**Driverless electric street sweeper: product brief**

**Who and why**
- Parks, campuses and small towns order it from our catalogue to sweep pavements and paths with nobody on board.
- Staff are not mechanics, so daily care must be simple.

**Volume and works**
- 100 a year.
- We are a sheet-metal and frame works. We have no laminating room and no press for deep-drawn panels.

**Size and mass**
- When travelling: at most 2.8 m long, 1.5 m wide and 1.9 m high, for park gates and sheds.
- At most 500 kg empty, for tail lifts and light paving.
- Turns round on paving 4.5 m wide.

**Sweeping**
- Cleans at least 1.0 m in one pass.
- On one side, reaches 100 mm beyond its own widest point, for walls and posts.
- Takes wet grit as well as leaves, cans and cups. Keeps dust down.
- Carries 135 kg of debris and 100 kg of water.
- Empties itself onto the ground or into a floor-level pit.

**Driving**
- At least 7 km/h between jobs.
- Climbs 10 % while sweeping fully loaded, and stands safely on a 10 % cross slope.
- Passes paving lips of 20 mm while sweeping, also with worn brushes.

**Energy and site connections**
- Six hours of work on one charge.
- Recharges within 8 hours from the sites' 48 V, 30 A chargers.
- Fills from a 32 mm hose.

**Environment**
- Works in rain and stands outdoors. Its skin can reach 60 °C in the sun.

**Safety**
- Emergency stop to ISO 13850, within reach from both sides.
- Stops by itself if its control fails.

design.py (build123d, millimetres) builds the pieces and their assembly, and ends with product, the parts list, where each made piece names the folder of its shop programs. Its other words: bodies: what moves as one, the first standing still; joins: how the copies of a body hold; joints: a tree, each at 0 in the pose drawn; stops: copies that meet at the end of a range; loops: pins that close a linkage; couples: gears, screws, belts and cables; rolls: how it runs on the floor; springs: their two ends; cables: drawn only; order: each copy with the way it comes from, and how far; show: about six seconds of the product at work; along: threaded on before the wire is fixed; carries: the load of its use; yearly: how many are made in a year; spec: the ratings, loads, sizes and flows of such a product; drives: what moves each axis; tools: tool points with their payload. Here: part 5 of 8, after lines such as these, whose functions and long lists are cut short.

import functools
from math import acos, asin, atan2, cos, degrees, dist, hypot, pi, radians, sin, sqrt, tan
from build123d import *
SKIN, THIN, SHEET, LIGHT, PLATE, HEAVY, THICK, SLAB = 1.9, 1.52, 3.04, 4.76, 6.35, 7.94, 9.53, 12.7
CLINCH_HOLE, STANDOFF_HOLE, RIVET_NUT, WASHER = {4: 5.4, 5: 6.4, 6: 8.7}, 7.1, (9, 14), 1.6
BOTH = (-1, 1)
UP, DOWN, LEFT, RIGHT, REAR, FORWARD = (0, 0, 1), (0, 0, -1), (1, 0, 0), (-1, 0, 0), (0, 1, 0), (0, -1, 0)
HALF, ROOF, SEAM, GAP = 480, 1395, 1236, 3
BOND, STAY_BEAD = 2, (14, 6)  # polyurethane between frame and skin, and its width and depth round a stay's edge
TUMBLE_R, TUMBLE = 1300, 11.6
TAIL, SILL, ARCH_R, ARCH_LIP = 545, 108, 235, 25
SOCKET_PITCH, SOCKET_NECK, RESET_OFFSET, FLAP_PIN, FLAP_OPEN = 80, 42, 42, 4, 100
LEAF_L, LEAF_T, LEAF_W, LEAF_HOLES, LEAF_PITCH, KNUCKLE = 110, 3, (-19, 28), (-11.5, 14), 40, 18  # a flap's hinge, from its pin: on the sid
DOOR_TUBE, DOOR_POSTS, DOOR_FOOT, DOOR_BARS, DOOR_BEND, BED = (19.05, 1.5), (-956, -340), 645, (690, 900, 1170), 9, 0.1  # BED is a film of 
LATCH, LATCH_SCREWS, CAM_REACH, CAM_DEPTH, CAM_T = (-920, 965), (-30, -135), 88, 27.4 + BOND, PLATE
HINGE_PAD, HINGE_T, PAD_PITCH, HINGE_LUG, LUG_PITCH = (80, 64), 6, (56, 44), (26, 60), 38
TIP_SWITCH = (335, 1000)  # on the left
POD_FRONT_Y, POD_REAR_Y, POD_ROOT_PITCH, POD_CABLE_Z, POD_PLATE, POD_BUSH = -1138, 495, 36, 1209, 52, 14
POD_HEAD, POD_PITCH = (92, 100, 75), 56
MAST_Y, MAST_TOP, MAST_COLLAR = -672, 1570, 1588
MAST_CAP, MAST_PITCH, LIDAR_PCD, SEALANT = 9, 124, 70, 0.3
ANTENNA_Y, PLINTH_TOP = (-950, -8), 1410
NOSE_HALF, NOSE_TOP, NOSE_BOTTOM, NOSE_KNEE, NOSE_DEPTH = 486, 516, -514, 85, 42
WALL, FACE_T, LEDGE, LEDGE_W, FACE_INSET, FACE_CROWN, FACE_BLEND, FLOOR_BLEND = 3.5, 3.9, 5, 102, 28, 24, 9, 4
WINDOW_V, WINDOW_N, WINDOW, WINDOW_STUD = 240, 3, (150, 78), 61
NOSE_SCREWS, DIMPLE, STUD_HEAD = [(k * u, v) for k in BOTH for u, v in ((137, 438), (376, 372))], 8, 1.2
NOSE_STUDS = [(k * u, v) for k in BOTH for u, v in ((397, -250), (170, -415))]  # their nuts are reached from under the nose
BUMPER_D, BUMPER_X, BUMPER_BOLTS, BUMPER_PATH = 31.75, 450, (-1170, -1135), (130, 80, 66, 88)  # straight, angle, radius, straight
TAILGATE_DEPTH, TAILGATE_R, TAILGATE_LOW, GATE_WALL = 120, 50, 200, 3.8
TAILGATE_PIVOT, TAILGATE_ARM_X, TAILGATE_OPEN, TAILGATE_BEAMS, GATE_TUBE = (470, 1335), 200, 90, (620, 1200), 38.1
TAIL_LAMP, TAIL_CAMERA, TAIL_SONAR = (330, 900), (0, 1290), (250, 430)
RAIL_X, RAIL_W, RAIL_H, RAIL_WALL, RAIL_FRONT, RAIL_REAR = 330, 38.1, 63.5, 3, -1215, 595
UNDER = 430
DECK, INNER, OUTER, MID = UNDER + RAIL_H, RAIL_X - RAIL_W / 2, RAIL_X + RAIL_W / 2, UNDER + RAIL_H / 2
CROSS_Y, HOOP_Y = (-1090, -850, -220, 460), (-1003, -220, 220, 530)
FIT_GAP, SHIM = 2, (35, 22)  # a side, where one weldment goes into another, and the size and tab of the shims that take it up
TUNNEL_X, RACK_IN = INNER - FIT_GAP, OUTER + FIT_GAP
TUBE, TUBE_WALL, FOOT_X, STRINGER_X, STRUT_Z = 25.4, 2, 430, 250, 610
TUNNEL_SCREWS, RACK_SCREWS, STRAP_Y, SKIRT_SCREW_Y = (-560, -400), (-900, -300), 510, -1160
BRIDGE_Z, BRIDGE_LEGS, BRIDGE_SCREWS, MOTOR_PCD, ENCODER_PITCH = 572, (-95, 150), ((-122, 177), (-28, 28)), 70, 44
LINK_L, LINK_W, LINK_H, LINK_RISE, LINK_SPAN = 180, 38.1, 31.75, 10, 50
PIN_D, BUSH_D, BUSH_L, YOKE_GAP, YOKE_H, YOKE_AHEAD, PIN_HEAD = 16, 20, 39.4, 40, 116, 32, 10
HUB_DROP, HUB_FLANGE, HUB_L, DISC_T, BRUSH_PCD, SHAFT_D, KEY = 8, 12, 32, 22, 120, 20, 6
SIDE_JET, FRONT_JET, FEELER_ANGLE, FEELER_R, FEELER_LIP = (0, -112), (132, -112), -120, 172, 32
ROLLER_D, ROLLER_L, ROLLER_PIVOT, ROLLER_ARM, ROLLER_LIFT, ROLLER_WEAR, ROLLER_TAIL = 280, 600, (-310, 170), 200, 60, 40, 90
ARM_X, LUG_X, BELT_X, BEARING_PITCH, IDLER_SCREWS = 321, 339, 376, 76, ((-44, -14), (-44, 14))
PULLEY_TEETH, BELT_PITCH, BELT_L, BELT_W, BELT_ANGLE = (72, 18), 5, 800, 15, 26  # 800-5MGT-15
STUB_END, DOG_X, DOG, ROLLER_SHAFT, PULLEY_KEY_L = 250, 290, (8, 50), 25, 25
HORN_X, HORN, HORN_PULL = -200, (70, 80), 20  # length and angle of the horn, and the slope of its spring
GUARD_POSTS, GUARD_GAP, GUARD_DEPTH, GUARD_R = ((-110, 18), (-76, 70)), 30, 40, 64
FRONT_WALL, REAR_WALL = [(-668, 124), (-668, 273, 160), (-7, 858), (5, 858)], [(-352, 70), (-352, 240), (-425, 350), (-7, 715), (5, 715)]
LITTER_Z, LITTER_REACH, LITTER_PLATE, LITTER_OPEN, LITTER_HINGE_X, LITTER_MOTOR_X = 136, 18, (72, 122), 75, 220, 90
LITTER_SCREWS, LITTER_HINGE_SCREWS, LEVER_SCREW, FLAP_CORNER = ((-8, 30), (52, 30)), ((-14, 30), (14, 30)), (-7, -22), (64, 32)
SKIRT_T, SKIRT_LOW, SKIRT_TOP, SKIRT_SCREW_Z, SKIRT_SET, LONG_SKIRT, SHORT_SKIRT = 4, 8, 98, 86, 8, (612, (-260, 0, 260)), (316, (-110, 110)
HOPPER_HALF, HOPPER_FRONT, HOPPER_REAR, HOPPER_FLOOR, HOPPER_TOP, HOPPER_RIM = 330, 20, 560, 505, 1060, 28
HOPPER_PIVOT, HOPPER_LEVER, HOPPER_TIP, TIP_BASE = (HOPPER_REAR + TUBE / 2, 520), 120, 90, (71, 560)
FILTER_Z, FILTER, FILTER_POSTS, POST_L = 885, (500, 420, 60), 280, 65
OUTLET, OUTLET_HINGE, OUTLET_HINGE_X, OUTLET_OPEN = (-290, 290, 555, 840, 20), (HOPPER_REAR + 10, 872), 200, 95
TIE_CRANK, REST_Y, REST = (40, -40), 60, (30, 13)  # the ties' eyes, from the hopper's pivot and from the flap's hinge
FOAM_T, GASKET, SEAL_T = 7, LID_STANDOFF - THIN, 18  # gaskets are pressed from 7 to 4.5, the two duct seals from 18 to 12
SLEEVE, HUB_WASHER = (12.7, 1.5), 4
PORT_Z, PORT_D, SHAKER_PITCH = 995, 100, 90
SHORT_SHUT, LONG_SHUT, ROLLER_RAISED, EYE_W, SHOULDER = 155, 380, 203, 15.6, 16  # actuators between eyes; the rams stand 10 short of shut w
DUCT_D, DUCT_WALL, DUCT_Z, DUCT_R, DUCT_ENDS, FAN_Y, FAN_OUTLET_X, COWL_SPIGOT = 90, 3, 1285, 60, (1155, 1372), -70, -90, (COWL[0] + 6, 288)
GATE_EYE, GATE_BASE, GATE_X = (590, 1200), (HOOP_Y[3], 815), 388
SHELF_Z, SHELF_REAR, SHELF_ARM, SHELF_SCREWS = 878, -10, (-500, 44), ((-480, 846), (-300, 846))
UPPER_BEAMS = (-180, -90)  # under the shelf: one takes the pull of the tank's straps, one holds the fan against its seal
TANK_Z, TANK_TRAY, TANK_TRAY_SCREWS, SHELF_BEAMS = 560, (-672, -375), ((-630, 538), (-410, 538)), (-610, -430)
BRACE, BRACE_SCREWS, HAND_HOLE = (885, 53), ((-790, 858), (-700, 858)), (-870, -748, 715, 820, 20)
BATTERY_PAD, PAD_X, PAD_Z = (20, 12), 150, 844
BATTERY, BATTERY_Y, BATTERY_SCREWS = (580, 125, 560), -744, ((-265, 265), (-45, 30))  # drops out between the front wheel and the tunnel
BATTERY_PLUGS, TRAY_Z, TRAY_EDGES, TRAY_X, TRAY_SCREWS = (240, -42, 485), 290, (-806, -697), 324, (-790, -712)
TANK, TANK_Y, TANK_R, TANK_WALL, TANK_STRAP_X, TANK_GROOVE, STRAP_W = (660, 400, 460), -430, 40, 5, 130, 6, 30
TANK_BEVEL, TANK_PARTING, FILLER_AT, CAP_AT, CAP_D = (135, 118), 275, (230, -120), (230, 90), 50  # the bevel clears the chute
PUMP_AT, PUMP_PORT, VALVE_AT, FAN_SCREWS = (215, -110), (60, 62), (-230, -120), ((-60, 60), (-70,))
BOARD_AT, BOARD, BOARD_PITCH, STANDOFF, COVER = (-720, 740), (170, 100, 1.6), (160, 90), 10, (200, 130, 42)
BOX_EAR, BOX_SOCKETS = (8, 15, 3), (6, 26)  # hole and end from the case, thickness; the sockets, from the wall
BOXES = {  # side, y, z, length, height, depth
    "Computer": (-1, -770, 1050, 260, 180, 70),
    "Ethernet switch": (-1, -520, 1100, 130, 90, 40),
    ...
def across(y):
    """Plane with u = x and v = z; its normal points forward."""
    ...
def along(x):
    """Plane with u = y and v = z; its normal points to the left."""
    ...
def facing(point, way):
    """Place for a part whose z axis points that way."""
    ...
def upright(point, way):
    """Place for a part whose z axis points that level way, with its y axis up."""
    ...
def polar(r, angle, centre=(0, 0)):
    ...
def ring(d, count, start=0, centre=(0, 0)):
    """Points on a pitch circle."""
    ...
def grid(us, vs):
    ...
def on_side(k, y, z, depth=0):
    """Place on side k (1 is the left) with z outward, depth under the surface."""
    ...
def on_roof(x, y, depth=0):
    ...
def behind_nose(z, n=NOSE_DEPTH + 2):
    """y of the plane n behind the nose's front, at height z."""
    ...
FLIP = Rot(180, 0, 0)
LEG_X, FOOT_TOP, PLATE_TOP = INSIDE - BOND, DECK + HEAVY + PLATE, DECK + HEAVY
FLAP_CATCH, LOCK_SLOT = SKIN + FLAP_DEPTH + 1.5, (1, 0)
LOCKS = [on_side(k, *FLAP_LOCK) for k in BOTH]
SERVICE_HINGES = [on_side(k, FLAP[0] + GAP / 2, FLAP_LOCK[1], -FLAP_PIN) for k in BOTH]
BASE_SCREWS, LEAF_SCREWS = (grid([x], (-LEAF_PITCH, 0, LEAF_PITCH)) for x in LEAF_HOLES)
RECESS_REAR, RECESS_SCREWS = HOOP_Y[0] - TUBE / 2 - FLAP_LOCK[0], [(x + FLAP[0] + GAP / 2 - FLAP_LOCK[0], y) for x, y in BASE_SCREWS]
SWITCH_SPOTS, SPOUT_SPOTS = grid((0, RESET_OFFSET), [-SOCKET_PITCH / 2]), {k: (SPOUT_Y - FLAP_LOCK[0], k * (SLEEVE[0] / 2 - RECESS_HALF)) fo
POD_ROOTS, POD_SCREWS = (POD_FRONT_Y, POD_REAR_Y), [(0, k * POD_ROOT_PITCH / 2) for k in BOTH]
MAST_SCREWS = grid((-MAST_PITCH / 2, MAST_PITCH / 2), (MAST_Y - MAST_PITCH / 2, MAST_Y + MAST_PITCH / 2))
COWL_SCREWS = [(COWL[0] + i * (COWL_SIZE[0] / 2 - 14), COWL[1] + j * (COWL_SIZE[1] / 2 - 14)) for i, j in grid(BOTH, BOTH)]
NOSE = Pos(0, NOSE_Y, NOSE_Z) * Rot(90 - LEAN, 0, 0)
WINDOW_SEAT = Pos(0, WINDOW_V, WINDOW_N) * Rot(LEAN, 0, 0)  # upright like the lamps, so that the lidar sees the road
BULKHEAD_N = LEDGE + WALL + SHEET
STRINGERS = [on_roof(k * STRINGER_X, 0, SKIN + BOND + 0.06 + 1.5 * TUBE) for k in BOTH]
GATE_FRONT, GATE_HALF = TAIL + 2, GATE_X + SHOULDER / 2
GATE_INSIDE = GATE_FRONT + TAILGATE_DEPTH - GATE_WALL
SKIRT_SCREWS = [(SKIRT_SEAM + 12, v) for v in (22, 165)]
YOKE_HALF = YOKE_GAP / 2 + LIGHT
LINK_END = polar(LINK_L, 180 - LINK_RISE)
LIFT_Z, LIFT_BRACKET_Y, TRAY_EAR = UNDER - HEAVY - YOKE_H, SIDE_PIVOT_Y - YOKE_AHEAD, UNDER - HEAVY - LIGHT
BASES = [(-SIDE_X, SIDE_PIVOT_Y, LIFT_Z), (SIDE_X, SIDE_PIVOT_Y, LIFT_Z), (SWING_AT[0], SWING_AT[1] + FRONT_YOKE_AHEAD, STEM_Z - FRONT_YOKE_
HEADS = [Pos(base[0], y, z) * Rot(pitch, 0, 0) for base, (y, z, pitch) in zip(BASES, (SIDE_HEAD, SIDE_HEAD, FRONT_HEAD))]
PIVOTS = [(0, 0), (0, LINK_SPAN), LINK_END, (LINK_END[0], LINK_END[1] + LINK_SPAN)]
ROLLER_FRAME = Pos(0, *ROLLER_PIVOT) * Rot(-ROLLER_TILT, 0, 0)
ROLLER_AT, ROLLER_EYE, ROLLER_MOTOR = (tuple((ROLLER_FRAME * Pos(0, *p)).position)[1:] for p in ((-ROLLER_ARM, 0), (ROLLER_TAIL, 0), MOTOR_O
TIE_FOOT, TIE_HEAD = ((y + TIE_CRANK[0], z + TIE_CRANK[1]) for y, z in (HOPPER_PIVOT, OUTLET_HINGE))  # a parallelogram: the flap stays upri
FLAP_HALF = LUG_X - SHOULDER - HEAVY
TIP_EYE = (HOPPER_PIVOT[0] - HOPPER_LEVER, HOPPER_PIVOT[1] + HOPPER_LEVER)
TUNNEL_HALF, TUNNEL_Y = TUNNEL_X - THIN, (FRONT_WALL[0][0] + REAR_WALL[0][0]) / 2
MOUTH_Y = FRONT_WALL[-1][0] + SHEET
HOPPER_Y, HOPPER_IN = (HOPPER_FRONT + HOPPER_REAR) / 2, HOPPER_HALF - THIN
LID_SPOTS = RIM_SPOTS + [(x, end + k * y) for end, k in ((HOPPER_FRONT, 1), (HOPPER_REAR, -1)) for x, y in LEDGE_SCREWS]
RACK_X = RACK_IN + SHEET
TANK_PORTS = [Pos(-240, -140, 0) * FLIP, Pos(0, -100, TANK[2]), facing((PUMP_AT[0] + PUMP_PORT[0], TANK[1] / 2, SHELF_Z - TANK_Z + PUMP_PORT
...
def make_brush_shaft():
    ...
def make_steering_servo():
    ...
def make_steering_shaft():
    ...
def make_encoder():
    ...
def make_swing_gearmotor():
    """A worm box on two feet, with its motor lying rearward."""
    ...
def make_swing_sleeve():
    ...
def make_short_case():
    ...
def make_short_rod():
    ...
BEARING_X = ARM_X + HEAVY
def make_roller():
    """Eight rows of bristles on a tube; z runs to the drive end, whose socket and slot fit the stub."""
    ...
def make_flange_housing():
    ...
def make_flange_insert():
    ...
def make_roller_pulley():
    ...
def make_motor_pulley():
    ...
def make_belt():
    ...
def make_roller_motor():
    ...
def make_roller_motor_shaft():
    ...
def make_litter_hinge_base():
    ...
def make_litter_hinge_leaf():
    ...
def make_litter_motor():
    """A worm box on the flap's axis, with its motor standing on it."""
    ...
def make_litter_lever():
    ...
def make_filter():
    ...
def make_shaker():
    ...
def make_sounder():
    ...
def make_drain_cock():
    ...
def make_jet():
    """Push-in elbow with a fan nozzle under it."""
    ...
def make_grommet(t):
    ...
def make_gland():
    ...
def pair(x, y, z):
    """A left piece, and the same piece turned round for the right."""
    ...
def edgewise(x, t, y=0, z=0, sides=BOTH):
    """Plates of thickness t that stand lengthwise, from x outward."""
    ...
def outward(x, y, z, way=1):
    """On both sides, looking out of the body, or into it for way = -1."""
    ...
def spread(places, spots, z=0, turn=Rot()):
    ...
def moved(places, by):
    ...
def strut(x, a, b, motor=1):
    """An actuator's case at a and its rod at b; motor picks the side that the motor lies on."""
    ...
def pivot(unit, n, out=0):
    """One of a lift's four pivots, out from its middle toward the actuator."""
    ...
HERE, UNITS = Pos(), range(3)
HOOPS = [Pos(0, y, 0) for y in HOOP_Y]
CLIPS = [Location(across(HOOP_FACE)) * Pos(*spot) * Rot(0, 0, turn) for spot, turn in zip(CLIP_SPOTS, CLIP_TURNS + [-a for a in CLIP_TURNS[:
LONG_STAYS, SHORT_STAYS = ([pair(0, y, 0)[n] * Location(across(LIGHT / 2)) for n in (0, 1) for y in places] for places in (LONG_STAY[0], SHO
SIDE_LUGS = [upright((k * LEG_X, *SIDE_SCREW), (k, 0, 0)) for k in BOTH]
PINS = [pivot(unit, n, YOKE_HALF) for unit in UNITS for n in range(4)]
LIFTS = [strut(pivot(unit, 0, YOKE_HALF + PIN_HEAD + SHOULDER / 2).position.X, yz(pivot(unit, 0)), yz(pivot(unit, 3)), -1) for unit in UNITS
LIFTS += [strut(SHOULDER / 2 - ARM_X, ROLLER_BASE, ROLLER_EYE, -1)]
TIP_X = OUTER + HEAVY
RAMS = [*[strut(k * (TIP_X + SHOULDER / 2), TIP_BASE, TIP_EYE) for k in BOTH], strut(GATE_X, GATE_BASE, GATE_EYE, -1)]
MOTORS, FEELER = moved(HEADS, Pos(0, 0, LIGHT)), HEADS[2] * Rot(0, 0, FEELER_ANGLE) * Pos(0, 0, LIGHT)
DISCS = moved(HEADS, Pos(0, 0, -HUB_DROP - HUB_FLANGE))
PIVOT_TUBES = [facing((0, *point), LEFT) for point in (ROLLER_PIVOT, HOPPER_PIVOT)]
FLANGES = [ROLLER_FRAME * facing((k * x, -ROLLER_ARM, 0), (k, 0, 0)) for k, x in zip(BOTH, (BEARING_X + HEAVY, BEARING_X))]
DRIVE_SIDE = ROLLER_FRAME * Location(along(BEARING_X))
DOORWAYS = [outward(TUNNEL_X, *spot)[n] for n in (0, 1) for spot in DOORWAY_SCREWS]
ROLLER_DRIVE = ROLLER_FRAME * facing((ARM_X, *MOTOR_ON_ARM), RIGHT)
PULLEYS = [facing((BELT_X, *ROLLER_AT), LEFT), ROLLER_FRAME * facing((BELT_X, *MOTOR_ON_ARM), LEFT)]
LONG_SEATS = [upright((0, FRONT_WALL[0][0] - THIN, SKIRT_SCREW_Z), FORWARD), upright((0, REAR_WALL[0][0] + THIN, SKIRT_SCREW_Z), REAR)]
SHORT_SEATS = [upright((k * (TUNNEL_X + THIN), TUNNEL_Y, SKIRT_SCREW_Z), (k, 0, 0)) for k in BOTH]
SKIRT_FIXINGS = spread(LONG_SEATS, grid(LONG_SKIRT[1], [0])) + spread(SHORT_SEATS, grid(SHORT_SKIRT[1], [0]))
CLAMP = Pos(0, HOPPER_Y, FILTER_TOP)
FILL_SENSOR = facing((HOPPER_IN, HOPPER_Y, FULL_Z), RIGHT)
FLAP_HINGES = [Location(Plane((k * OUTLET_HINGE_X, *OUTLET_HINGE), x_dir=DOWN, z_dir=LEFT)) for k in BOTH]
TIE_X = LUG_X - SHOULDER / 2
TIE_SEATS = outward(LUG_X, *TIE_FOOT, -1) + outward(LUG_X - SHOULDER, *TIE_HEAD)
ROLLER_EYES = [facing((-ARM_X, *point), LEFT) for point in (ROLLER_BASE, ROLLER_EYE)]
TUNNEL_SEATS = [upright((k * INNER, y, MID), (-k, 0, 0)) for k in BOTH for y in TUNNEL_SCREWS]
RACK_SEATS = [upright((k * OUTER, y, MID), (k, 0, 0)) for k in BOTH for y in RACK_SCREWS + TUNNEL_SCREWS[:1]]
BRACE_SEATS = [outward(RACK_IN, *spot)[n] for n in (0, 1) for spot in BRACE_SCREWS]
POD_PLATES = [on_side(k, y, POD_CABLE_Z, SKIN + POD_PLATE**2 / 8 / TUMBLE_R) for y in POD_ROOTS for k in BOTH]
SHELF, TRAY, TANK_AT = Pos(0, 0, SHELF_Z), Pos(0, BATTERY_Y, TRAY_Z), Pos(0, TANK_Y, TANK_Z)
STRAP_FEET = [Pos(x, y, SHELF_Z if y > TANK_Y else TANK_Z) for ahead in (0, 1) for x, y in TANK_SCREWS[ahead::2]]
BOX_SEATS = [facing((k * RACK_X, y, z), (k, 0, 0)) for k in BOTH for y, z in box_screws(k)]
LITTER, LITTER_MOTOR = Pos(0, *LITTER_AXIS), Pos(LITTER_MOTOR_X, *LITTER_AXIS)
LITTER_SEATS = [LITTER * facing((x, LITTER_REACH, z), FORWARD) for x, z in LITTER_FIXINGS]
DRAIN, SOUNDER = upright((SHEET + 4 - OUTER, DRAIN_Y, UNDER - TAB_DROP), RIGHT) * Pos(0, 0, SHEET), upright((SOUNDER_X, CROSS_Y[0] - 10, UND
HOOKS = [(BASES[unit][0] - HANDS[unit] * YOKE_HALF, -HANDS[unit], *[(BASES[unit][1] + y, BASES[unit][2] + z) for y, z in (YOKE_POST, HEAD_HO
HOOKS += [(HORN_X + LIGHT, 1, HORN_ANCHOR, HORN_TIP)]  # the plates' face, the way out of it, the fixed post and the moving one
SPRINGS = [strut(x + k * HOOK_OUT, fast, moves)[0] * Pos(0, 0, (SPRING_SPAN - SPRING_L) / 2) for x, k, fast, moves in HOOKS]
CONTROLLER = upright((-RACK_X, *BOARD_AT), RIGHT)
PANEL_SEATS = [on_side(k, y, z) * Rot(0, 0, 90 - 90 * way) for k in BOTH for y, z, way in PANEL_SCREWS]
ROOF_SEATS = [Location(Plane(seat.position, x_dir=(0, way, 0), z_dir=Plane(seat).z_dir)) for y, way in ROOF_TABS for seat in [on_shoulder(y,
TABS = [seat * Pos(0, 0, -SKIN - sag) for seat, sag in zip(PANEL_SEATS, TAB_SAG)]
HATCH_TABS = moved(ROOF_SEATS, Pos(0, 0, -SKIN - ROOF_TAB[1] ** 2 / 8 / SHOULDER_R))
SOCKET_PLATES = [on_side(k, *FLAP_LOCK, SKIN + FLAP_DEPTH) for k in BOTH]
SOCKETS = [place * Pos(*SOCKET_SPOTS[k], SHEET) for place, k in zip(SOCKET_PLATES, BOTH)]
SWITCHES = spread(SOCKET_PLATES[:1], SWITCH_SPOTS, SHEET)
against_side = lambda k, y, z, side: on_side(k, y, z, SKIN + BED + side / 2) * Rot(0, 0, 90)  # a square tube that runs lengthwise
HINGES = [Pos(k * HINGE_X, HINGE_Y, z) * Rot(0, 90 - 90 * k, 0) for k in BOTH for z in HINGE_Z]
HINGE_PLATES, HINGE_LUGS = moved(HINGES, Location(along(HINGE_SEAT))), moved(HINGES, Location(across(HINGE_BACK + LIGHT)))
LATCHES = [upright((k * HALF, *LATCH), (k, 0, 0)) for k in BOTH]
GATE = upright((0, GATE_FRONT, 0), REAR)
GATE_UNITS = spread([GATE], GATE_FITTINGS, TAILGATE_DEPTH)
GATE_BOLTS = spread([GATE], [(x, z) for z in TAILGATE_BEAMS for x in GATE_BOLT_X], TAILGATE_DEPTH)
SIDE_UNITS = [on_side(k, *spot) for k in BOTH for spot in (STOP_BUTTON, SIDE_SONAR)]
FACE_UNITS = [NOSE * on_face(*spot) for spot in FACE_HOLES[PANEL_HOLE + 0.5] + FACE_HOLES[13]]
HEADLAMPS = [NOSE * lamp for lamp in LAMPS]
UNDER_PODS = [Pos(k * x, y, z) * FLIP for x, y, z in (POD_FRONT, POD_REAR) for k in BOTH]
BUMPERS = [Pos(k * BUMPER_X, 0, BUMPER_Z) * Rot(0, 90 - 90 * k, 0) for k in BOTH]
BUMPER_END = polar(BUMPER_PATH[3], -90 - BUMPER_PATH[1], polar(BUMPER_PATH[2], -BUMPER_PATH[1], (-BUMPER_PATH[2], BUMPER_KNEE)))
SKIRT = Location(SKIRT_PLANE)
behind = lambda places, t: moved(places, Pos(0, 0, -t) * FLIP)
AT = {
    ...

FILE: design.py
    "Link": [Pos(*base) * Pos(0, *point) * Rot(-LINK_RISE, 0, 0) * Location(along(0)) for base in BASES for point in PIVOTS[:2]],
    "Bush": [pivot(unit, n) for unit in UNITS for n in range(4)] + [at * Pos(0, 0, k * (PIVOT_HALF - BUSH_SEAT + BUSH_L / 2)) for at in PIVOT_TUBES for k in BOTH],
    "Pin": PINS,
    "Clip": moved(PINS, Pos(0, 0, CLIP_Z - 1.32)),
    "Spring post": [facing((x, *post), (k, 0, 0)) for x, k, *posts in HOOKS for post in posts],
    "Light spring": SPRINGS[:2] + SPRINGS[3:],
    "Heavy spring": SPRINGS[2:3],
    "Lift actuator": [case for case, _ in LIFTS],
    "Lift rod": [rod for _, rod in LIFTS],
    "Lift screw": [pivot(unit, n, YOKE_HALF + PIN_HEAD) for unit in UNITS for n in (0, 3)] + ROLLER_EYES,
    "Side cheek": [Pos(*base) * place for base in BASES[:2] for place in edgewise(YOKE_GAP / 2, LIGHT, *LINK_END)],
    "Front cheek": [Pos(*BASES[2]) * place for place in edgewise(YOKE_GAP / 2, LIGHT, *LINK_END)],
    "Side deck": HEADS[:2],
    "Front deck": HEADS[2:],
    "Feeler": [FEELER],
    "Feeler screw": spread(HEADS[2:], FEELER_SCREWS, 2 * LIGHT),
    "Jet": spread(MOTORS[:2], [SIDE_JET]) + spread(MOTORS[2:], [FRONT_JET]),
    "Side gearmotor": MOTORS[:2],
    "Front gearmotor": MOTORS[2:],
    "Side brush shaft": MOTORS[:2],
    "Front brush shaft": MOTORS[2:],
    "Gearmotor screw": spread(HEADS, ring(MOTOR_PCD, 4, 45), 0, FLIP),
    "Hub": moved(HEADS, Pos(0, 0, -HUB_DROP)),
    "Hub washer": behind(HEADS, HUB_DROP + HUB_L),
    "Hub screw": behind(HEADS, HUB_DROP + HUB_L + HUB_WASHER),
    "Side brush disc": DISCS[:2],
    "Side bristles": DISCS[:2],
    "Front brush disc": DISCS[2:],
    "Front bristles": DISCS[2:],
    "Brush washer": spread(DISCS, ring(BRUSH_PCD, 4, 45), -DISC_T, FLIP),
    "Brush bolt": spread(DISCS, ring(BRUSH_PCD, 4, 45), -DISC_T - 2, FLIP),
    # roller and tunnel
    "Pivot tube": PIVOT_TUBES[:1],
    "Hopper tube": PIVOT_TUBES[1:],
    "Pivot rod": PIVOT_TUBES,
    "Pivot shim": outward(ROD_HALF, *ROLLER_PIVOT) + outward(ROD_HALF, *HOPPER_PIVOT),
    "Pivot screw": outward(LUG_X + HEAVY, *ROLLER_PIVOT) + outward(LUG_X + HEAVY, *HOPPER_PIVOT),
    "Lift arm": [ROLLER_FRAME * edgewise(ARM_X, HEAVY)[0]],
    "Drive arm": [ROLLER_FRAME * edgewise(ARM_X, HEAVY)[1]],
    "Skid": [ROLLER_FRAME * Location(along(ARM_X))],
    "Spring horn": [ROLLER_FRAME * Location(along(HORN_X)) * Rot(0, 0, HORN[1])],
    "Idler plate": [ROLLER_FRAME * edgewise(BEARING_X, HEAVY)[0]],
    "Idler screw": [ROLLER_FRAME * facing((-BEARING_X - HEAVY, *spot), RIGHT) for spot in IDLER_SCREWS],
    "Roller": [facing((0, *ROLLER_AT), LEFT)],
    "Drive stub": [facing((0, *ROLLER_AT), LEFT)],
    "Drive pin": [facing((DOG_X, ROLLER_AT[0] - DOG[1] / 2, ROLLER_AT[1]), REAR)],
    "Pulley key": [facing((STUB_KEY, *ROLLER_AT), LEFT)],
    "Flange housing": FLANGES,
    "Flange insert": FLANGES,
    "Flange screw": spread(FLANGES, ring(BEARING_PITCH, 2), 11),
    "Roller motor": [ROLLER_DRIVE * Rot(0, 0, -BELT_ANGLE)],
    "Roller motor shaft": [ROLLER_DRIVE],
    "Roller motor washer": spread([DRIVE_SIDE], MOTOR_SLOTS),
    "Roller motor screw": spread([DRIVE_SIDE], MOTOR_SLOTS, WASHER),
    "Roller pulley": PULLEYS[:1],
    "Motor pulley": PULLEYS[1:],
    "Belt": [Location(along(BELT_X))],
    "Short post": spread([DRIVE_SIDE], GUARD_POSTS),
    "Guard back": [DRIVE_SIDE * Pos(0, 0, GUARD_GAP)],
    "Long post": spread([DRIVE_SIDE], GUARD_POSTS, GUARD_GAP + SKIN),
    "Belt guard": [DRIVE_SIDE * Pos(0, 0, GUARD_TOP) * FLIP],
    "Guard screw": spread([DRIVE_SIDE], GUARD_POSTS, GUARD_TOP),
    "Tunnel side": edgewise(TUNNEL_HALF, THIN),
    "Tunnel front": [HERE],
    "Tunnel rear": [HERE],
    "Litter flap": [Location(across(FRONT_WALL[0][0]))],
    "Litter hinge base": spread([LITTER], grid((-LITTER_HINGE_X, LITTER_HINGE_X), [0])),
    "Litter hinge leaf": spread([LITTER], grid((-LITTER_HINGE_X, LITTER_HINGE_X), [0])),
    "Litter motor": [LITTER_MOTOR],
    "Litter lever": [LITTER_MOTOR],
    "Litter nut": behind(LITTER_SEATS, THIN),
    "Litter screw": moved(LITTER_SEATS, Pos(0, 0, 3)) + [LITTER_MOTOR * facing((LEVER_SCREW[0], LITTER_REACH + THIN, LEVER_SCREW[1]), REAR)],
    "Tunnel screw": moved(TUNNEL_SEATS, Pos(0, 0, FIT_GAP + THIN)),
    "Shim": TUNNEL_SEATS + RACK_SEATS,
    "Tunnel door": edgewise(TUNNEL_X, THIN),
    "Doorway nut": behind(DOORWAYS, THIN),
    "Doorway screw": moved(DOORWAYS, Pos(0, 0, THIN)),
    "Chute flange": [Location(across(MOUTH_Y))],
    "Chute seal": [Location(across(MOUTH_Y + SEAL_T))],
    "Long skirt": LONG_SEATS[1:],
    "Flap skirt": LONG_SEATS[:1],
    "Short skirt": SHORT_SEATS,
    "Long strip": moved(LONG_SEATS, Pos(0, 0, SKIRT_T)),
    "Short strip": moved(SHORT_SEATS, Pos(0, 0, SKIRT_T)),
    "Skirt nut": behind(SKIRT_FIXINGS, THIN),
    "Skirt screw": moved(SKIRT_FIXINGS, Pos(0, 0, SKIRT_T + SKIN)),
    # hopper
    "Tub": [HERE],
    "Hopper front": [Pos(0, HOPPER_FRONT, 0)],
    "Hopper rear": [Pos(0, HOPPER_REAR, 0) * Rot(0, 0, 180)],
    "Filter deck": [Pos(0, HOPPER_Y, FILTER_Z)],
    "Baffle": [Pos(0, HOPPER_Y, FILTER_Z)],
    "Hopper ear": edgewise(HOPPER_HALF, LIGHT, *HOPPER_PIVOT),
    "Tip boss": outward(HOPPER_HALF + LIGHT, *TIP_EYE),
    "Filter gasket": [Pos(0, HOPPER_Y, FILTER_Z + THIN)],
    "Filter": [CLAMP * Pos(0, 0, -FILTER[2])],
    "Filter post": spread([CLAMP], grid((-FILTER_POSTS, FILTER_POSTS), [0]), -POST_L),
    "Filter clamp": [CLAMP],
    "Filter screw": spread([CLAMP], grid((-FILTER_POSTS, FILTER_POSTS), [0]), SKIN),
    "Filter nut": spread([Pos(0, HOPPER_Y, FILTER_Z)], grid((-FILTER_POSTS, FILTER_POSTS), [0]), 0, FLIP),
    "Shaker": [CLAMP * Pos(0, 0, SKIN)],
    "Shaker screw": spread([CLAMP], ring(SHAKER_PITCH, 2), SKIN + 5),
    "Shaker nut": spread([CLAMP], ring(SHAKER_PITCH, 2), 0, FLIP),
    "Gland": [facing((SHAKER_GLAND[0], HOPPER_REAR - THIN, SHAKER_GLAND[1]), REAR)],
    "Fill sensor": [FILL_SENSOR],
    "Lid gasket": [Pos(0, 0, HOPPER_TOP)],
    "Lid": [Pos(0, 0, HOPPER_TOP + GASKET)],
    "Lid screw": spread([HERE], LID_SPOTS, HOPPER_TOP + GASKET + SKIN),
    "Lid standoff": spread([HERE], LID_SPOTS, HOPPER_TOP - THIN),
    "Outlet gasket": [Location(across(HOPPER_REAR + FOAM_T))],
    "Outlet flap": [upright((0, HOPPER_REAR + GASKET, 0), REAR)],
    "Flap lever": edgewise(FLAP_HALF, HEAVY, *OUTLET_HINGE),
    "Tie": [strut(k * TIE_X, TIE_FOOT, TIE_HEAD)[0] for k in BOTH],
    "Tie screw": TIE_SEATS,
    "Jam nut": behind(TIE_SEATS + ROLLER_EYES + outward(TIP_X, *TIP_BASE), HEAVY),
    "Flap hinge base": FLAP_HINGES,
    "Flap hinge leaf": FLAP_HINGES,
    "Ram": [case for case, _ in RAMS],
    "Ram rod": [rod for _, rod in RAMS],
    "Ram screw": [outward(TIP_X, *point)[n] for n in (0, 1) for point in (TIP_BASE, TIP_EYE)] + [facing((GATE_HALF, *point), RIGHT) for point in (GATE_BASE, GATE_EYE)],
    # battery, rack, water and air
    "Battery tray": [TRAY],
    "Battery": [TRAY * Pos(0, 0, LIGHT)],
    "Battery screw": spread([TRAY], grid(*BATTERY_SCREWS), 0, FLIP),
    "Tray screw": spread([HERE], grid((-TRAY_X, TRAY_X), TRAY_SCREWS), TRAY_EAR, FLIP),
    "Signal wall": edgewise(RACK_IN, SHEET, sides=[-1]),
    "Power wall": edgewise(RACK_IN, SHEET, sides=[1]),
    "Rack screw": moved(RACK_SEATS, Pos(0, 0, FIT_GAP + SHEET)),
    "Grommet": [facing((-RACK_IN, *spot), RIGHT) for spot in RACK_GROMMETS],
    "Edge trim": edgewise(RACK_IN, SHEET, sides=[1]),
    "Conduit": [HERE],
    "Saddle": SADDLES,
    "Saddle nut": behind(SADDLES[:1], SHEET),
    "Rack brace": [Pos(0, BATTERY_Y, BRACE[0]) * FLIP],
    "Brace nut": behind(BRACE_SEATS, SKIN),
    "Brace screw": moved(BRACE_SEATS, Pos(0, 0, SHEET)),
    "Battery pad": [facing((x, BATTERY_Y + k * BRACE_HALF, PAD_Z), (0, k, 0)) for k in BOTH for x in (-PAD_X, PAD_X)],
    "Shelf beam": [Pos(0, y, z - SHEET - TUBE / 2) * Rot(0, 0, 90) for z, beams in ((TANK_Z, SHELF_BEAMS), (SHELF_Z, UPPER_BEAMS)) for y in beams],
    "Shelf": [SHELF],
    "Tank tray": [Pos(0, 0, TANK_Z)],
    "Shelf screw": [place for spot in TANK_TRAY_SCREWS + SHELF_SCREWS for place in outward(RACK_X, *spot)],
    "Shelf nut": [place for spots, feet in ((TANK_TRAY_SCREWS, STRAP_FEET[:2]), (SHELF_SCREWS, STRAP_FEET[2:])) for place in [*[seat for spot in spots for seat in outward(RACK_IN - SHEET, *spot, -1)], *behind(feet, SHEET)]],
    "Tank": [TANK_AT],
    "Tank fitting": [TANK_AT * port for port in TANK_PORTS],
    "Filler elbow": [TANK_AT * Pos(*FILLER_AT, TANK[2])],
    "Tank cap": [TANK_AT * Pos(*CAP_AT, TANK[2])],
    "Level sensor": [TANK_AT * LEVEL_PORT],
    "Tank strap": [TANK_AT * Pos(k * TANK_STRAP_X, 0) for k in BOTH],
    "Strap pad": [TANK_AT * Pos(k * TANK_STRAP_X, 0, STRAP_TOP) for k in BOTH],
    "Tank screw": moved(STRAP_FEET, Pos(0, 0, THIN)),
    "Pump": [SHELF * Pos(*PUMP_AT)],
    "Valve": [SHELF * Pos(*VALVE_AT)],
    "Fan": [Pos(0, FAN_Y, PORT_Z)],
    "Impeller": [facing((0, FAN_Y - 29.5, PORT_Z), REAR)],
    "Exhaust hose": [HERE],
    "Hose clip": [Pos(FAN_OUTLET_X, FAN_Y, DUCT_ENDS[0] + 8), Pos(*COWL_SPIGOT, DUCT_ENDS[1] - 19) * Rot(0, 0, 45)],
    "Port seal": [Location(across(MOUTH_Y + SEAL_T)) * Pos(0, PORT_Z)],
    "Unit screw": spread([SHELF], SHELF_UNITS, -SHEET, FLIP),
    **{name: [box_place(name)] for name in BOXES},
    "Box screw": moved(BOX_SEATS, Pos(0, 0, BOX_EAR[2])),
    "Box nut": behind(BOX_SEATS, SHEET),
    "Board standoff": spread([CONTROLLER], BOARD_HOLES, -SHEET),
    "Controller board": [CONTROLLER * Pos(0, 0, STANDOFF - SHEET)],
    "Board screw": spread([CONTROLLER], BOARD_HOLES, STANDOFF - SHEET + BOARD[2]),
    "Controller cover": [CONTROLLER],
    "Lead comb": [CONTROLLER * Location(across(FOAM_T / 2 - COVER[1] / 2 - 2.5 * THIN))],
    "Cover screw": spread([CONTROLLER], COVER_SCREWS, THIN),
    "Cover nut": spread([CONTROLLER], COVER_SCREWS, -SHEET, FLIP),
    # upper frame
    "Hoop": HOOPS,
    "Hoop foot": [place for y in HOOP_Y for place in pair(FOOT_X, y, PLATE_TOP)],
    "Foot screw": [place for y in HOOP_Y for place in pair(FOOT_X, y, FOOT_TOP)],
    "Stringer": STRINGERS,
    "Strut": [Pos(k * (LEG_X - 1.5 * TUBE), 0, STRUT_Z) for k in BOTH],
    "Bulkhead": [NOSE * Pos(0, 0, -BULKHEAD_N)],
    "Bulkhead nut": spread([NOSE], NOSE_SCREWS, -BULKHEAD_N, FLIP),
    "Right socket plate": SOCKET_PLATES[:1],
    "Left socket plate": SOCKET_PLATES[1:],
    "Recess wall": moved(SOCKET_PLATES, Pos(0, 0, SHEET)),
    "Spout": [place * Pos(*SPOUT_SPOTS[k], SHEET) * FLIP for place, k in zip(SOCKET_PLATES, BOTH)],
    "Recess nut": spread(SOCKET_PLATES, RECESS_SCREWS, 0, FLIP),
    "Lock cap": spread(SOCKET_PLATES, [LOCK_SLOT], 0, FLIP),
    "Front pod plate": POD_PLATES[:2],
    "Rear pod plate": POD_PLATES[2:],
    "Pod bush": behind(POD_PLATES, PLATE),
    "Charge socket": SOCKETS[:1],
    "Isolator": SWITCHES[:1],
    "Water inlet": SOCKETS[1:],
    "Reset button": SWITCHES[1:],
    "Socket nut": behind(SOCKETS[:1], SHEET),
    "Filler nut": behind(SOCKETS[1:], SHEET),
    "Gate lug": edgewise(TAILGATE_ARM_X, SLAB, *TAILGATE_PIVOT),
    "Gate boss": [facing((LEG_X - TUBE, *GATE_BASE), RIGHT)],
    "Cable clip": CLIPS,
    "Hoop bead": HOOPS,
    "Long bead": LONG_STAYS,
    "Short bead": SHORT_STAYS,
    "Floor bead": [Pos(k * (LEG_X + BOND / 2), 0, DECK) for k in BOTH],
    # sides
    "Right side": [HERE],
    "Left side": [HERE],
    "Side spacer": SIDE_LUGS,
    "Arch lip": pair(0, 0, 0),
    "Landing tab": TABS,
    "Roof tab": HATCH_TABS,
    "Tab nut": behind(TABS + HATCH_TABS + SIDE_LUGS, SHEET),
    "Panel screw": PANEL_SEATS + ROOF_SEATS + moved(SIDE_LUGS, Pos(0, 0, BOND + SKIN)),
    "Rear panel": pair(0, 0, 0),
    "Panel seal": pair(0, 0, 0),
    "Right hatch": [HERE],
    "Left hatch": [HERE],
    "Right sill": [HERE],
    "Left sill": [HERE],
    "Sill bar": [against_side(k, sum(SILL_BAR[:2]) / 2, SILL_BAR[2], TUBE) for k in BOTH],
    "Right flap": [HERE],
    "Left flap": [HERE],
    "Right flap seal": [HERE],
    "Left flap seal": [HERE],
    "Service hinge base": SERVICE_HINGES,
    "Service hinge leaf": SERVICE_HINGES,
    "Recess screw": spread(SERVICE_HINGES, BASE_SCREWS, LEAF_T - FLAP_PIN),
    "Flap screw": spread(SERVICE_HINGES, LEAF_SCREWS, LEAF_T - FLAP_PIN),
    "Flap nut": [place * Pos(x, y, -FLAP_PIN - SKIN - (abs(y) + 3.5) ** 2 / 2 / TUMBLE_R) * FLIP for place in SERVICE_HINGES for x, y in LEAF_SCREWS],
    "Flap lock": LOCKS,
    "Flap wing": LOCKS,
    "Flap pin": moved(LOCKS, facing((0, -6, -FLAP_CATCH), REAR)),
    "Right door": [HERE],
    "Left door": [HERE],

    "Door post": [pair(0, y, 0)[n] for n in (0, 1) for y in DOOR_POSTS],
    "Door bar": [against_side(k, sum(DOOR_POSTS) / 2, z, DOOR_TUBE[0]) for k in BOTH for z in DOOR_BARS],
    "Right door seal": [HERE],
    "Left door seal": [HERE],
    "Hinge plate": HINGE_PLATES,
    "Door nut": spread(HINGE_PLATES, PAD_SCREWS, LIGHT),
    "Door screw": spread(HINGE_PLATES, PAD_SCREWS, -HINGE_T, FLIP),
    "Hinge lug": HINGE_LUGS,
    "Hinge base": HINGES,
    "Hinge arm": HINGES,
    "Hinge screw": spread(HINGE_LUGS, LUG_SCREWS, 0, FLIP),
    "Right latch": LATCHES[:1],
    "Right handle": LATCHES[:1],
    "Left latch": LATCHES[1:],
    "Left handle": LATCHES[1:],
    "Latch screw": spread(LATCHES, grid([0], LATCH_SCREWS), -SKIN, FLIP),
    "Cam": [latch * Pos(0, 0, -CAM_DEPTH - CAM_T) * Rot(0, 0, 90 + 90 * k) for latch, k in zip(LATCHES, BOTH)],
    "Cam washer": behind(LATCHES, CAM_DEPTH + CAM_T),
    "Cam screw": behind(LATCHES, CAM_DEPTH + CAM_T + 1.2),
    "Stop collar": SIDE_UNITS[::2],
    "Stop button": SIDE_UNITS[::2],
    "Tip switch": [on_side(1, *TIP_SWITCH)],
    "Sonar": SIDE_UNITS[1::2] + FACE_UNITS[2:4] + GATE_UNITS[2:4],
    "Panel nut": behind(SIDE_UNITS, SKIN + 0.1) + behind(FACE_UNITS[:4], FACE_T) + behind(GATE_UNITS, GATE_WALL) + behind([*SWITCHES, DRAIN, SOUNDER], SHEET) + behind([on_side(1, *TIP_SWITCH)], SKIN + 0.1) + behind([FILL_SENSOR], THIN),
    "Right chin": [HERE],
    "Left chin": [HERE],
    "Corner skirt": [SKIRT],
    "Centre skirt": [HERE],
    "Apron screw": spread([SKIRT], SKIRT_SCREWS),
    "Apron nut": spread([SKIRT], SKIRT_SCREWS, -2 * SKIN, FLIP),
    "Apron top screw": [Pos(RAIL_X, SKIRT_SCREW_Y, UNDER - HEAVY - SKIN) * FLIP],
    "Bumper": BUMPERS,
    "Bumper edge": BUMPERS,
    "End plug": moved(BUMPERS, facing((*BUMPER_END, 0), (*polar(1, -90 - BUMPER_PATH[1]), 0))),
    "Bumper sleeve": spread([HERE], grid((-BUMPER_X, BUMPER_X), BUMPER_BOLTS), BUMPER_Z - BUMPER_D / 2),
    "Bumper bolt": spread([HERE], grid((-BUMPER_X, BUMPER_X), BUMPER_BOLTS), BUMPER_Z - BUMPER_D / 2, FLIP),
    # pods and roof
    "Right front pod": [HERE],
    "Left front pod": [HERE],
    "Rear pod": [Pos(0, 2 * POD_REAR_Y, 0) * Rot(0, 0, 180), HERE],
    "Pod screw": spread(POD_PLATES, POD_SCREWS, -PLATE, FLIP),
    "Amber lamp": UNDER_PODS[:1],
    "Pod camera": UNDER_PODS[1:],
    "Pod unit screw": spread(UNDER_PODS, grid([0], (-POD_PITCH / 2, POD_PITCH / 2)), 4),
    "Roof": [HERE],
    "Roof hatch": [HERE],
    "Roof hatch seal": [HERE],
    "Seam bead": [Pos(0, behind_nose(SEAM + 1) + TAIL, 0) * Rot(0, 0, 180), HERE],
    "Mast": [HERE],
    "Cowl": [HERE],
    "Roof screw": [on_roof(*spot, SKIN) * FLIP for spot in MAST_SCREWS + COWL_SCREWS],
    "Lidar": [Pos(0, MAST_Y, MAST_COLLAR)],
    "Lidar window": [Pos(0, MAST_Y, MAST_COLLAR)],
    "Lidar screw": spread([Pos(0, MAST_Y, MAST_COLLAR - MAST_CAP)], ring(LIDAR_PCD, 3, 90), 0, FLIP),
    "Front plinth": [Pos(0, ANTENNA_Y[0], 0)],
    "Rear plinth": [Pos(0, ANTENNA_Y[1], 0)],
    "Antenna": [Pos(0, y, PLINTH_TOP) for y in ANTENNA_Y],
    "Thin nut": [on_roof(0, y, SKIN + 0.02) * FLIP for y in ANTENNA_Y] + behind(FACE_UNITS[4:], FACE_T) + behind(LOCKS, SKIN + 0.04),
    # nose
    "Surround": [NOSE],
    "Nose seal": [NOSE * Pos(0, 0, -NOSE_DEPTH - 2.8)],
    "Surround washer": spread([NOSE], NOSE_SCREWS, FACE_T - LEDGE),
    "Surround screw": spread([NOSE], NOSE_SCREWS, FACE_T - LEDGE + 1),
    "Nose stud": spread([NOSE], NOSE_STUDS, STUD_HEAD - LEDGE, FLIP),
    "Nose nut": spread([NOSE], NOSE_STUDS, -BULKHEAD_N, FLIP),
    "Face": [NOSE],
    "Headlamp": HEADLAMPS,
    "Headlamp lens": HEADLAMPS,
    "Lamp ring": behind(HEADLAMPS, FACE_T),
    "Camera": FACE_UNITS[:2] + GATE_UNITS[4:],
    "Microphone": FACE_UNITS[4:],
    "Window sensor": [NOSE * WINDOW_SEAT],
    "Sensor nut": spread([NOSE * WINDOW_SEAT], grid((-WINDOW_STUD, WINDOW_STUD), [0]), -FACE_T, FLIP),
    # tailgate
    "Tailgate": [GATE],
    "Gate beam": [Pos(0, GATE_INSIDE - GATE_TUBE / 2, z) * Rot(0, 0, 90) for z in TAILGATE_BEAMS],
    "Gate nut": behind(GATE_BOLTS, GATE_WALL),
    "Gate washer": GATE_BOLTS,
    "Gate screw": moved(GATE_BOLTS, Pos(0, 0, WASHER)),
    "Gate arm": edgewise(TAILGATE_ARM_X - THICK - 0.2, THICK, *TAILGATE_PIVOT),
    "Gate eye": edgewise(GATE_HALF, SLAB, *GATE_EYE, [1]),
    "Gate pivot screw": outward(TAILGATE_ARM_X, *TAILGATE_PIVOT, -1),
    "Tail lamp": GATE_UNITS[:2],
    "Junction box": [upright((0, GATE_INSIDE, TAIL_LAMP[1]), FORWARD)],
}


if __name__ == "__main__":
    assembly = Compound(children=[
        *[at * make_rail() for at in AT["Rail"]],  # Rail
        *[at * make_cross_member() for at in AT["Cross member"]],  # Cross member
        *[at * make_steering_rib() for at in AT["Steering rib"]],  # Steering rib
        *[at * make_outrigger() for at in AT["Outrigger"]],  # Outrigger
        *[at * make_steering_plate() for at in AT["Steering plate"]],  # Steering plate
        *[at * make_swing_plate() for at in AT["Swing plate"]],  # Swing plate
        *[at * make_lift_bracket() for at in AT["Lift bracket"]],  # Lift bracket
        *[at * make_bumper_bracket() for at in AT["Bumper bracket"]],  # Bumper bracket
        *[at * make_axle_hanger() for at in AT["Axle hanger"]],  # Axle hanger
        *[at * make_hanger_web() for at in AT["Hanger web"]],  # Hanger web
        *[at * make_steering_stop() for at in AT["Steering stop"]],  # Steering stop
        *[at * make_roller_hanger() for at in AT["Roller hanger"]],  # Roller hanger
        *[at * make_roller_lug() for at in AT["Roller lug"]],  # Roller lug
        *[at * make_hopper_lug() for at in AT["Hopper lug"]],  # Hopper lug
        *[at * make_tip_lug() for at in AT["Tip lug"]],  # Tip lug
        *[at * make_long_stay() for at in AT["Long stay"]],  # Long stay
        *[at * make_short_stay() for at in AT["Short stay"]],  # Short stay
        *[at * make_splash_floor() for at in AT["Splash floor"]],  # Splash floor
        *[at * make_side_lug() for at in AT["Side lug"]],  # Side lug
        *[at * make_grommet(THIN) for at in AT["Floor grommet"]],  # Floor grommet
        *[at * make_hanging_tab() for at in AT["Hanging tab"]],  # Hanging tab
        *[at * make_drain_cock() for at in AT["Drain cock"]],  # Drain cock
        *[at * make_sounder() for at in AT["Sounder"]],  # Sounder
        *[at * make_spring_lug() for at in AT["Spring lug"]],  # Spring lug
        *[at * make_ring(6, *RIVET_NUT) for at in AT["Rivet nut"]],  # Rivet nut
        *[at * make_rubber_foot(*REST) for at in AT["Hopper rest"]],  # Hopper rest
        *[at * make_earthing_strap() for at in AT["Earthing strap"]],  # Earthing strap
        *[at * make_button_screw(6, 16) for at in AT["Strap screw"]],  # Strap screw
        *[at * make_transaxle() for at in AT["Transaxle"]],  # Transaxle
        *[at * make_half_shaft() for at in AT["Half shaft"]],  # Half shaft
        *[at * make_cap_screw(10, 35) for at in AT["Axle bolt"]],  # Axle bolt
        *[at * make_nut(10, 16, 11.6) for at in AT["Axle nut"]],  # Axle nut
        *[at * make_rim() for at in AT["Rim"]],  # Rim
        *[at * make_tyre() for at in AT["Tyre"]],  # Tyre
        *[at * make_nut(12, 18, 14.4) for at in AT["Wheel nut"]],  # Wheel nut
        *[at * make_head_housing() for at in AT["Head housing"]],  # Head housing
        *[at * make_cap_screw(8, 20) for at in AT["Housing screw"]],  # Housing screw
        *[at * make_stem() for at in AT["Stem"]],  # Stem
        *[at * make_bearing_cone() for at in AT["Bearing cone"]],  # Bearing cone
        *[at * make_bearing_cup() for at in AT["Bearing cup"]],  # Bearing cup
        *[at * make_ring(42, 62, 7) for at in AT["Shaft seal"]],  # Shaft seal
        *[at * make_ring(35, 61.5, 0.5) for at in AT["Grease ring"]],  # Grease ring
        *[at * make_lock_nut() for at in AT["Lock nut"]],  # Lock nut
        *[at * make_key(STEM_TOP_D, *STEM_KEY_SIZE) for at in AT["Key"]],  # Key
        *[at * make_magnet_holder() for at in AT["Magnet holder"]],  # Magnet holder
        *[at * make_stud(*MAGNET) for at in AT["Magnet"]],  # Magnet
        *[at * make_gear() for at in AT["Gear"]],  # Gear
        *[at * make_pinion() for at in AT["Pinion"]],  # Pinion
        *[at * make_ring(6.6, 22, 2.5) for at in AT["Pinion washer"]],  # Pinion washer
        *[at * make_cap_screw(6, 16) for at in AT["Pinion screw"]],  # Pinion screw
        *[at * make_set_screw() for at in AT["Set screw"]],  # Set screw
        *[at * make_bridge() for at in AT["Bridge"]],  # Bridge
        *[at * make_ring(8.4, 16, WASHER) for at in AT["Bridge washer"]],  # Bridge washer
        *[at * make_cap_screw(8, 16) for at in AT["Bridge screw"]],  # Bridge screw
        *[at * make_gear_cover() for at in AT["Gear cover"]],  # Gear cover
        *[at * make_button_screw(5, 8) for at in AT["Gear cover screw"]],  # Gear cover screw
        *[at * make_steering_servo() for at in AT["Steering servo"]],  # Steering servo
        *[at * make_steering_shaft() for at in AT["Steering shaft"]],  # Steering shaft
        *[at * make_cap_screw(6, 16) for at in AT["Servo screw"]],  # Servo screw
        *[at * make_encoder() for at in AT["Encoder"]],  # Encoder
        *[at * make_cap_screw(4, 10) for at in AT["Encoder screw"]],  # Encoder screw
        *[at * make_fork_crown() for at in AT["Fork crown"]],  # Fork crown
        *[at * make_fork_leg() for at in AT["Fork leg"]],  # Fork leg
        *[at * make_cap_screw(8, 25) for at in AT["Fork screw"]],  # Fork screw
        *[at * make_front_axle() for at in AT["Front axle"]],  # Front axle
        *[at * make_front_rim() for at in AT["Front rim"]],  # Front rim
        *[at * make_front_tyre() for at in AT["Front tyre"]],  # Front tyre
        *[at * make_bearing_inner() for at in AT["Wheel bearing inner"]],  # Wheel bearing inner
        *[at * make_bearing_outer() for at in AT["Wheel bearing outer"]],  # Wheel bearing outer
        *[at * make_spacer() for at in AT["Spacer"]],  # Spacer
        *[at * make_cap_screw(10, 25) for at in AT["Front axle screw"]],  # Front axle screw
        *[at * make_swing_gearmotor() for at in AT["Swing gearmotor"]],  # Swing gearmotor
        *[at * make_swing_sleeve() for at in AT["Swing sleeve"]],  # Swing sleeve
        *[at * make_ring(8.4, 16, WASHER) for at in AT["Swing washer"]],  # Swing washer
        *[at * make_cap_screw(8, 25) for at in AT["Swing screw"]],  # Swing screw
        *[at * make_yoke_plate() for at in AT["Yoke plate"]],  # Yoke plate
        *[at * make_yoke_cheek() for at in AT["Yoke cheek"]],  # Yoke cheek
        *[at * make_ring(8.4, 16, WASHER) for at in AT["Yoke washer"]],  # Yoke washer
        *[at * make_cap_screw(8, 20) for at in AT["Yoke screw"]],  # Yoke screw
        *[at * make_front_yoke_plate() for at in AT["Front yoke plate"]],  # Front yoke plate
        *[at * make_front_yoke_cheek() for at in AT["Front yoke cheek"]],  # Front yoke cheek
        *[at * make_link() for at in AT["Link"]],  # Link
        *[at * make_bush() for at in AT["Bush"]],  # Bush
        *[at * make_pin() for at in AT["Pin"]],  # Pin
        *[at * make_clip() for at in AT["Clip"]],  # Clip
        *[at * make_spring_post() for at in AT["Spring post"]],  # Spring post
        *[at * make_light_spring() for at in AT["Light spring"]],  # Light spring
        *[at * make_heavy_spring() for at in AT["Heavy spring"]],  # Heavy spring
        *[at * make_short_case() for at in AT["Lift actuator"]],  # Lift actuator
        *[at * make_short_rod() for at in AT["Lift rod"]],  # Lift rod
        *[at * make_shoulder_screw(SHOULDER) for at in AT["Lift screw"]],  # Lift screw
        *[at * make_side_cheek() for at in AT["Side cheek"]],  # Side cheek
        *[at * make_front_cheek() for at in AT["Front cheek"]],  # Front cheek
        *[at * make_side_deck() for at in AT["Side deck"]],  # Side deck
        *[at * make_front_deck() for at in AT["Front deck"]],  # Front deck
        *[at * make_feeler() for at in AT["Feeler"]],  # Feeler
        *[at * make_button_screw(5, 10) for at in AT["Feeler screw"]],  # Feeler screw
        *[at * make_jet() for at in AT["Jet"]],  # Jet
        *[at * make_side_gearmotor() for at in AT["Side gearmotor"]],  # Side gearmotor
        *[at * make_front_gearmotor() for at in AT["Front gearmotor"]],  # Front gearmotor
        *[at * make_brush_shaft() for at in AT["Side brush shaft"]],  # Side brush shaft
        *[at * make_brush_shaft() for at in AT["Front brush shaft"]],  # Front brush shaft
        *[at * make_cap_screw(6, 16) for at in AT["Gearmotor screw"]],  # Gearmotor screw
        *[at * make_hub() for at in AT["Hub"]],  # Hub
        *[at * make_ring(8.4, 32, HUB_WASHER) for at in AT["Hub washer"]],  # Hub washer
        *[at * make_cap_screw(8, 20) for at in AT["Hub screw"]],  # Hub screw
        *[at * make_side_disc() for at in AT["Side brush disc"]],  # Side brush disc
        *[at * make_side_bristles() for at in AT["Side bristles"]],  # Side bristles
        *[at * make_front_disc() for at in AT["Front brush disc"]],  # Front brush disc
        *[at * make_front_bristles() for at in AT["Front bristles"]],  # Front bristles
        *[at * make_ring(8.4, 24, 2) for at in AT["Brush washer"]],  # Brush washer
        *[at * make_cap_screw(8, 35) for at in AT["Brush bolt"]],  # Brush bolt
        *[at * make_pivot_tube() for at in AT["Pivot tube"]],  # Pivot tube
        *[at * make_pivot_tube() for at in AT["Hopper tube"]],  # Hopper tube
        *[at * make_pivot_rod() for at in AT["Pivot rod"]],  # Pivot rod
        *[at * make_ring(8.4, 24, FIT_GAP) for at in AT["Pivot shim"]],  # Pivot shim
        *[at * make_cap_screw(8, 25) for at in AT["Pivot screw"]],  # Pivot screw
        *[at * make_lift_arm() for at in AT["Lift arm"]],  # Lift arm
        *[at * make_drive_arm() for at in AT["Drive arm"]],  # Drive arm
        *[at * make_skid() for at in AT["Skid"]],  # Skid
        *[at * make_spring_horn() for at in AT["Spring horn"]],  # Spring horn
        *[at * make_idler_plate() for at in AT["Idler plate"]],  # Idler plate
        *[at * make_cap_screw(8, 16) for at in AT["Idler screw"]],  # Idler screw
        *[at * make_roller() for at in AT["Roller"]],  # Roller
        *[at * make_drive_stub() for at in AT["Drive stub"]],  # Drive stub
        *[at * make_stud(*DOG) for at in AT["Drive pin"]],  # Drive pin
        *[at * make_key(SHAFT_D, KEY, KEY, PULLEY_KEY_L) for at in AT["Pulley key"]],  # Pulley key
        *[at * make_flange_housing() for at in AT["Flange housing"]],  # Flange housing
        *[at * make_flange_insert() for at in AT["Flange insert"]],  # Flange insert
        *[at * make_cap_screw(8, 20) for at in AT["Flange screw"]],  # Flange screw
        *[at * make_roller_motor() for at in AT["Roller motor"]],  # Roller motor
        *[at * make_roller_motor_shaft() for at in AT["Roller motor shaft"]],  # Roller motor shaft
        *[at * make_ring(6.4, 12, WASHER) for at in AT["Roller motor washer"]],  # Roller motor washer
        *[at * make_button_screw(6, 20) for at in AT["Roller motor screw"]],  # Roller motor screw
        *[at * make_roller_pulley() for at in AT["Roller pulley"]],  # Roller pulley
        *[at * make_motor_pulley() for at in AT["Motor pulley"]],  # Motor pulley
        *[at * make_belt() for at in AT["Belt"]],  # Belt
        *[at * make_hex_post(GUARD_GAP) for at in AT["Short post"]],  # Short post
        *[at * make_guard_back() for at in AT["Guard back"]],  # Guard back
        *[at * make_hex_post(GUARD_DEPTH) for at in AT["Long post"]],  # Long post
        *[at * make_belt_guard() for at in AT["Belt guard"]],  # Belt guard
        *[at * make_button_screw(6, 10) for at in AT["Guard screw"]],  # Guard screw
        *[at * make_tunnel_side() for at in AT["Tunnel side"]],  # Tunnel side
        *[at * make_tunnel_front() for at in AT["Tunnel front"]],  # Tunnel front
        *[at * make_tunnel_rear() for at in AT["Tunnel rear"]],  # Tunnel rear
        *[at * make_litter_flap() for at in AT["Litter flap"]],  # Litter flap
        *[at * make_litter_hinge_base() for at in AT["Litter hinge base"]],  # Litter hinge base
        *[at * make_litter_hinge_leaf() for at in AT["Litter hinge leaf"]],  # Litter hinge leaf
        *[at * make_litter_motor() for at in AT["Litter motor"]],  # Litter motor
        *[at * make_litter_lever() for at in AT["Litter lever"]],  # Litter lever
        *[at * make_clinch_nut(5) for at in AT["Litter nut"]],  # Litter nut
        *[at * make_button_screw(5, 10) for at in AT["Litter screw"]],  # Litter screw
        *[at * make_button_screw(6, 16) for at in AT["Tunnel screw"]],  # Tunnel screw
        *[at * make_shim() for at in AT["Shim"]],  # Shim
        *[at * make_tunnel_door() for at in AT["Tunnel door"]],  # Tunnel door
        *[at * make_clinch_nut(5) for at in AT["Doorway nut"]],  # Doorway nut
        *[at * make_button_screw(5, 6) for at in AT["Doorway screw"]],  # Doorway screw
        *[at * make_chute_flange() for at in AT["Chute flange"]],  # Chute flange
        *[at * make_chute_seal() for at in AT["Chute seal"]],  # Chute seal
        *[at * make_long_skirt() for at in AT["Long skirt"]],  # Long skirt
        *[at * make_flap_skirt() for at in AT["Flap skirt"]],  # Flap skirt
        *[at * make_short_skirt() for at in AT["Short skirt"]],  # Short skirt
        *[at * make_long_strip() for at in AT["Long strip"]],  # Long strip
        *[at * make_short_strip() for at in AT["Short strip"]],  # Short strip
        *[at * make_clinch_nut(5) for at in AT["Skirt nut"]],  # Skirt nut
        *[at * make_button_screw(5, 12) for at in AT["Skirt screw"]],  # Skirt screw
        *[at * make_tub() for at in AT["Tub"]],  # Tub
        *[at * make_hopper_front() for at in AT["Hopper front"]],  # Hopper front
        *[at * make_hopper_rear() for at in AT["Hopper rear"]],  # Hopper rear
        *[at * make_filter_deck() for at in AT["Filter deck"]],  # Filter deck
        *[at * make_baffle() for at in AT["Baffle"]],  # Baffle
        *[at * make_hopper_ear() for at in AT["Hopper ear"]],  # Hopper ear
        *[at * make_tip_boss() for at in AT["Tip boss"]],  # Tip boss
        *[at * make_filter_gasket() for at in AT["Filter gasket"]],  # Filter gasket
        *[at * make_filter() for at in AT["Filter"]],  # Filter
        *[at * make_hex_post(POST_L) for at in AT["Filter post"]],  # Filter post
        *[at * make_filter_clamp() for at in AT["Filter clamp"]],  # Filter clamp
        *[at * make_button_screw(6, 12) for at in AT["Filter screw"]],  # Filter screw
        *[at * make_clinch_nut(6) for at in AT["Filter nut"]],  # Filter nut
        *[at * make_shaker() for at in AT["Shaker"]],  # Shaker
        *[at * make_cap_screw(5, 10) for at in AT["Shaker screw"]],  # Shaker screw
        *[at * make_clinch_nut(5) for at in AT["Shaker nut"]],  # Shaker nut
        *[at * make_gland() for at in AT["Gland"]],  # Gland
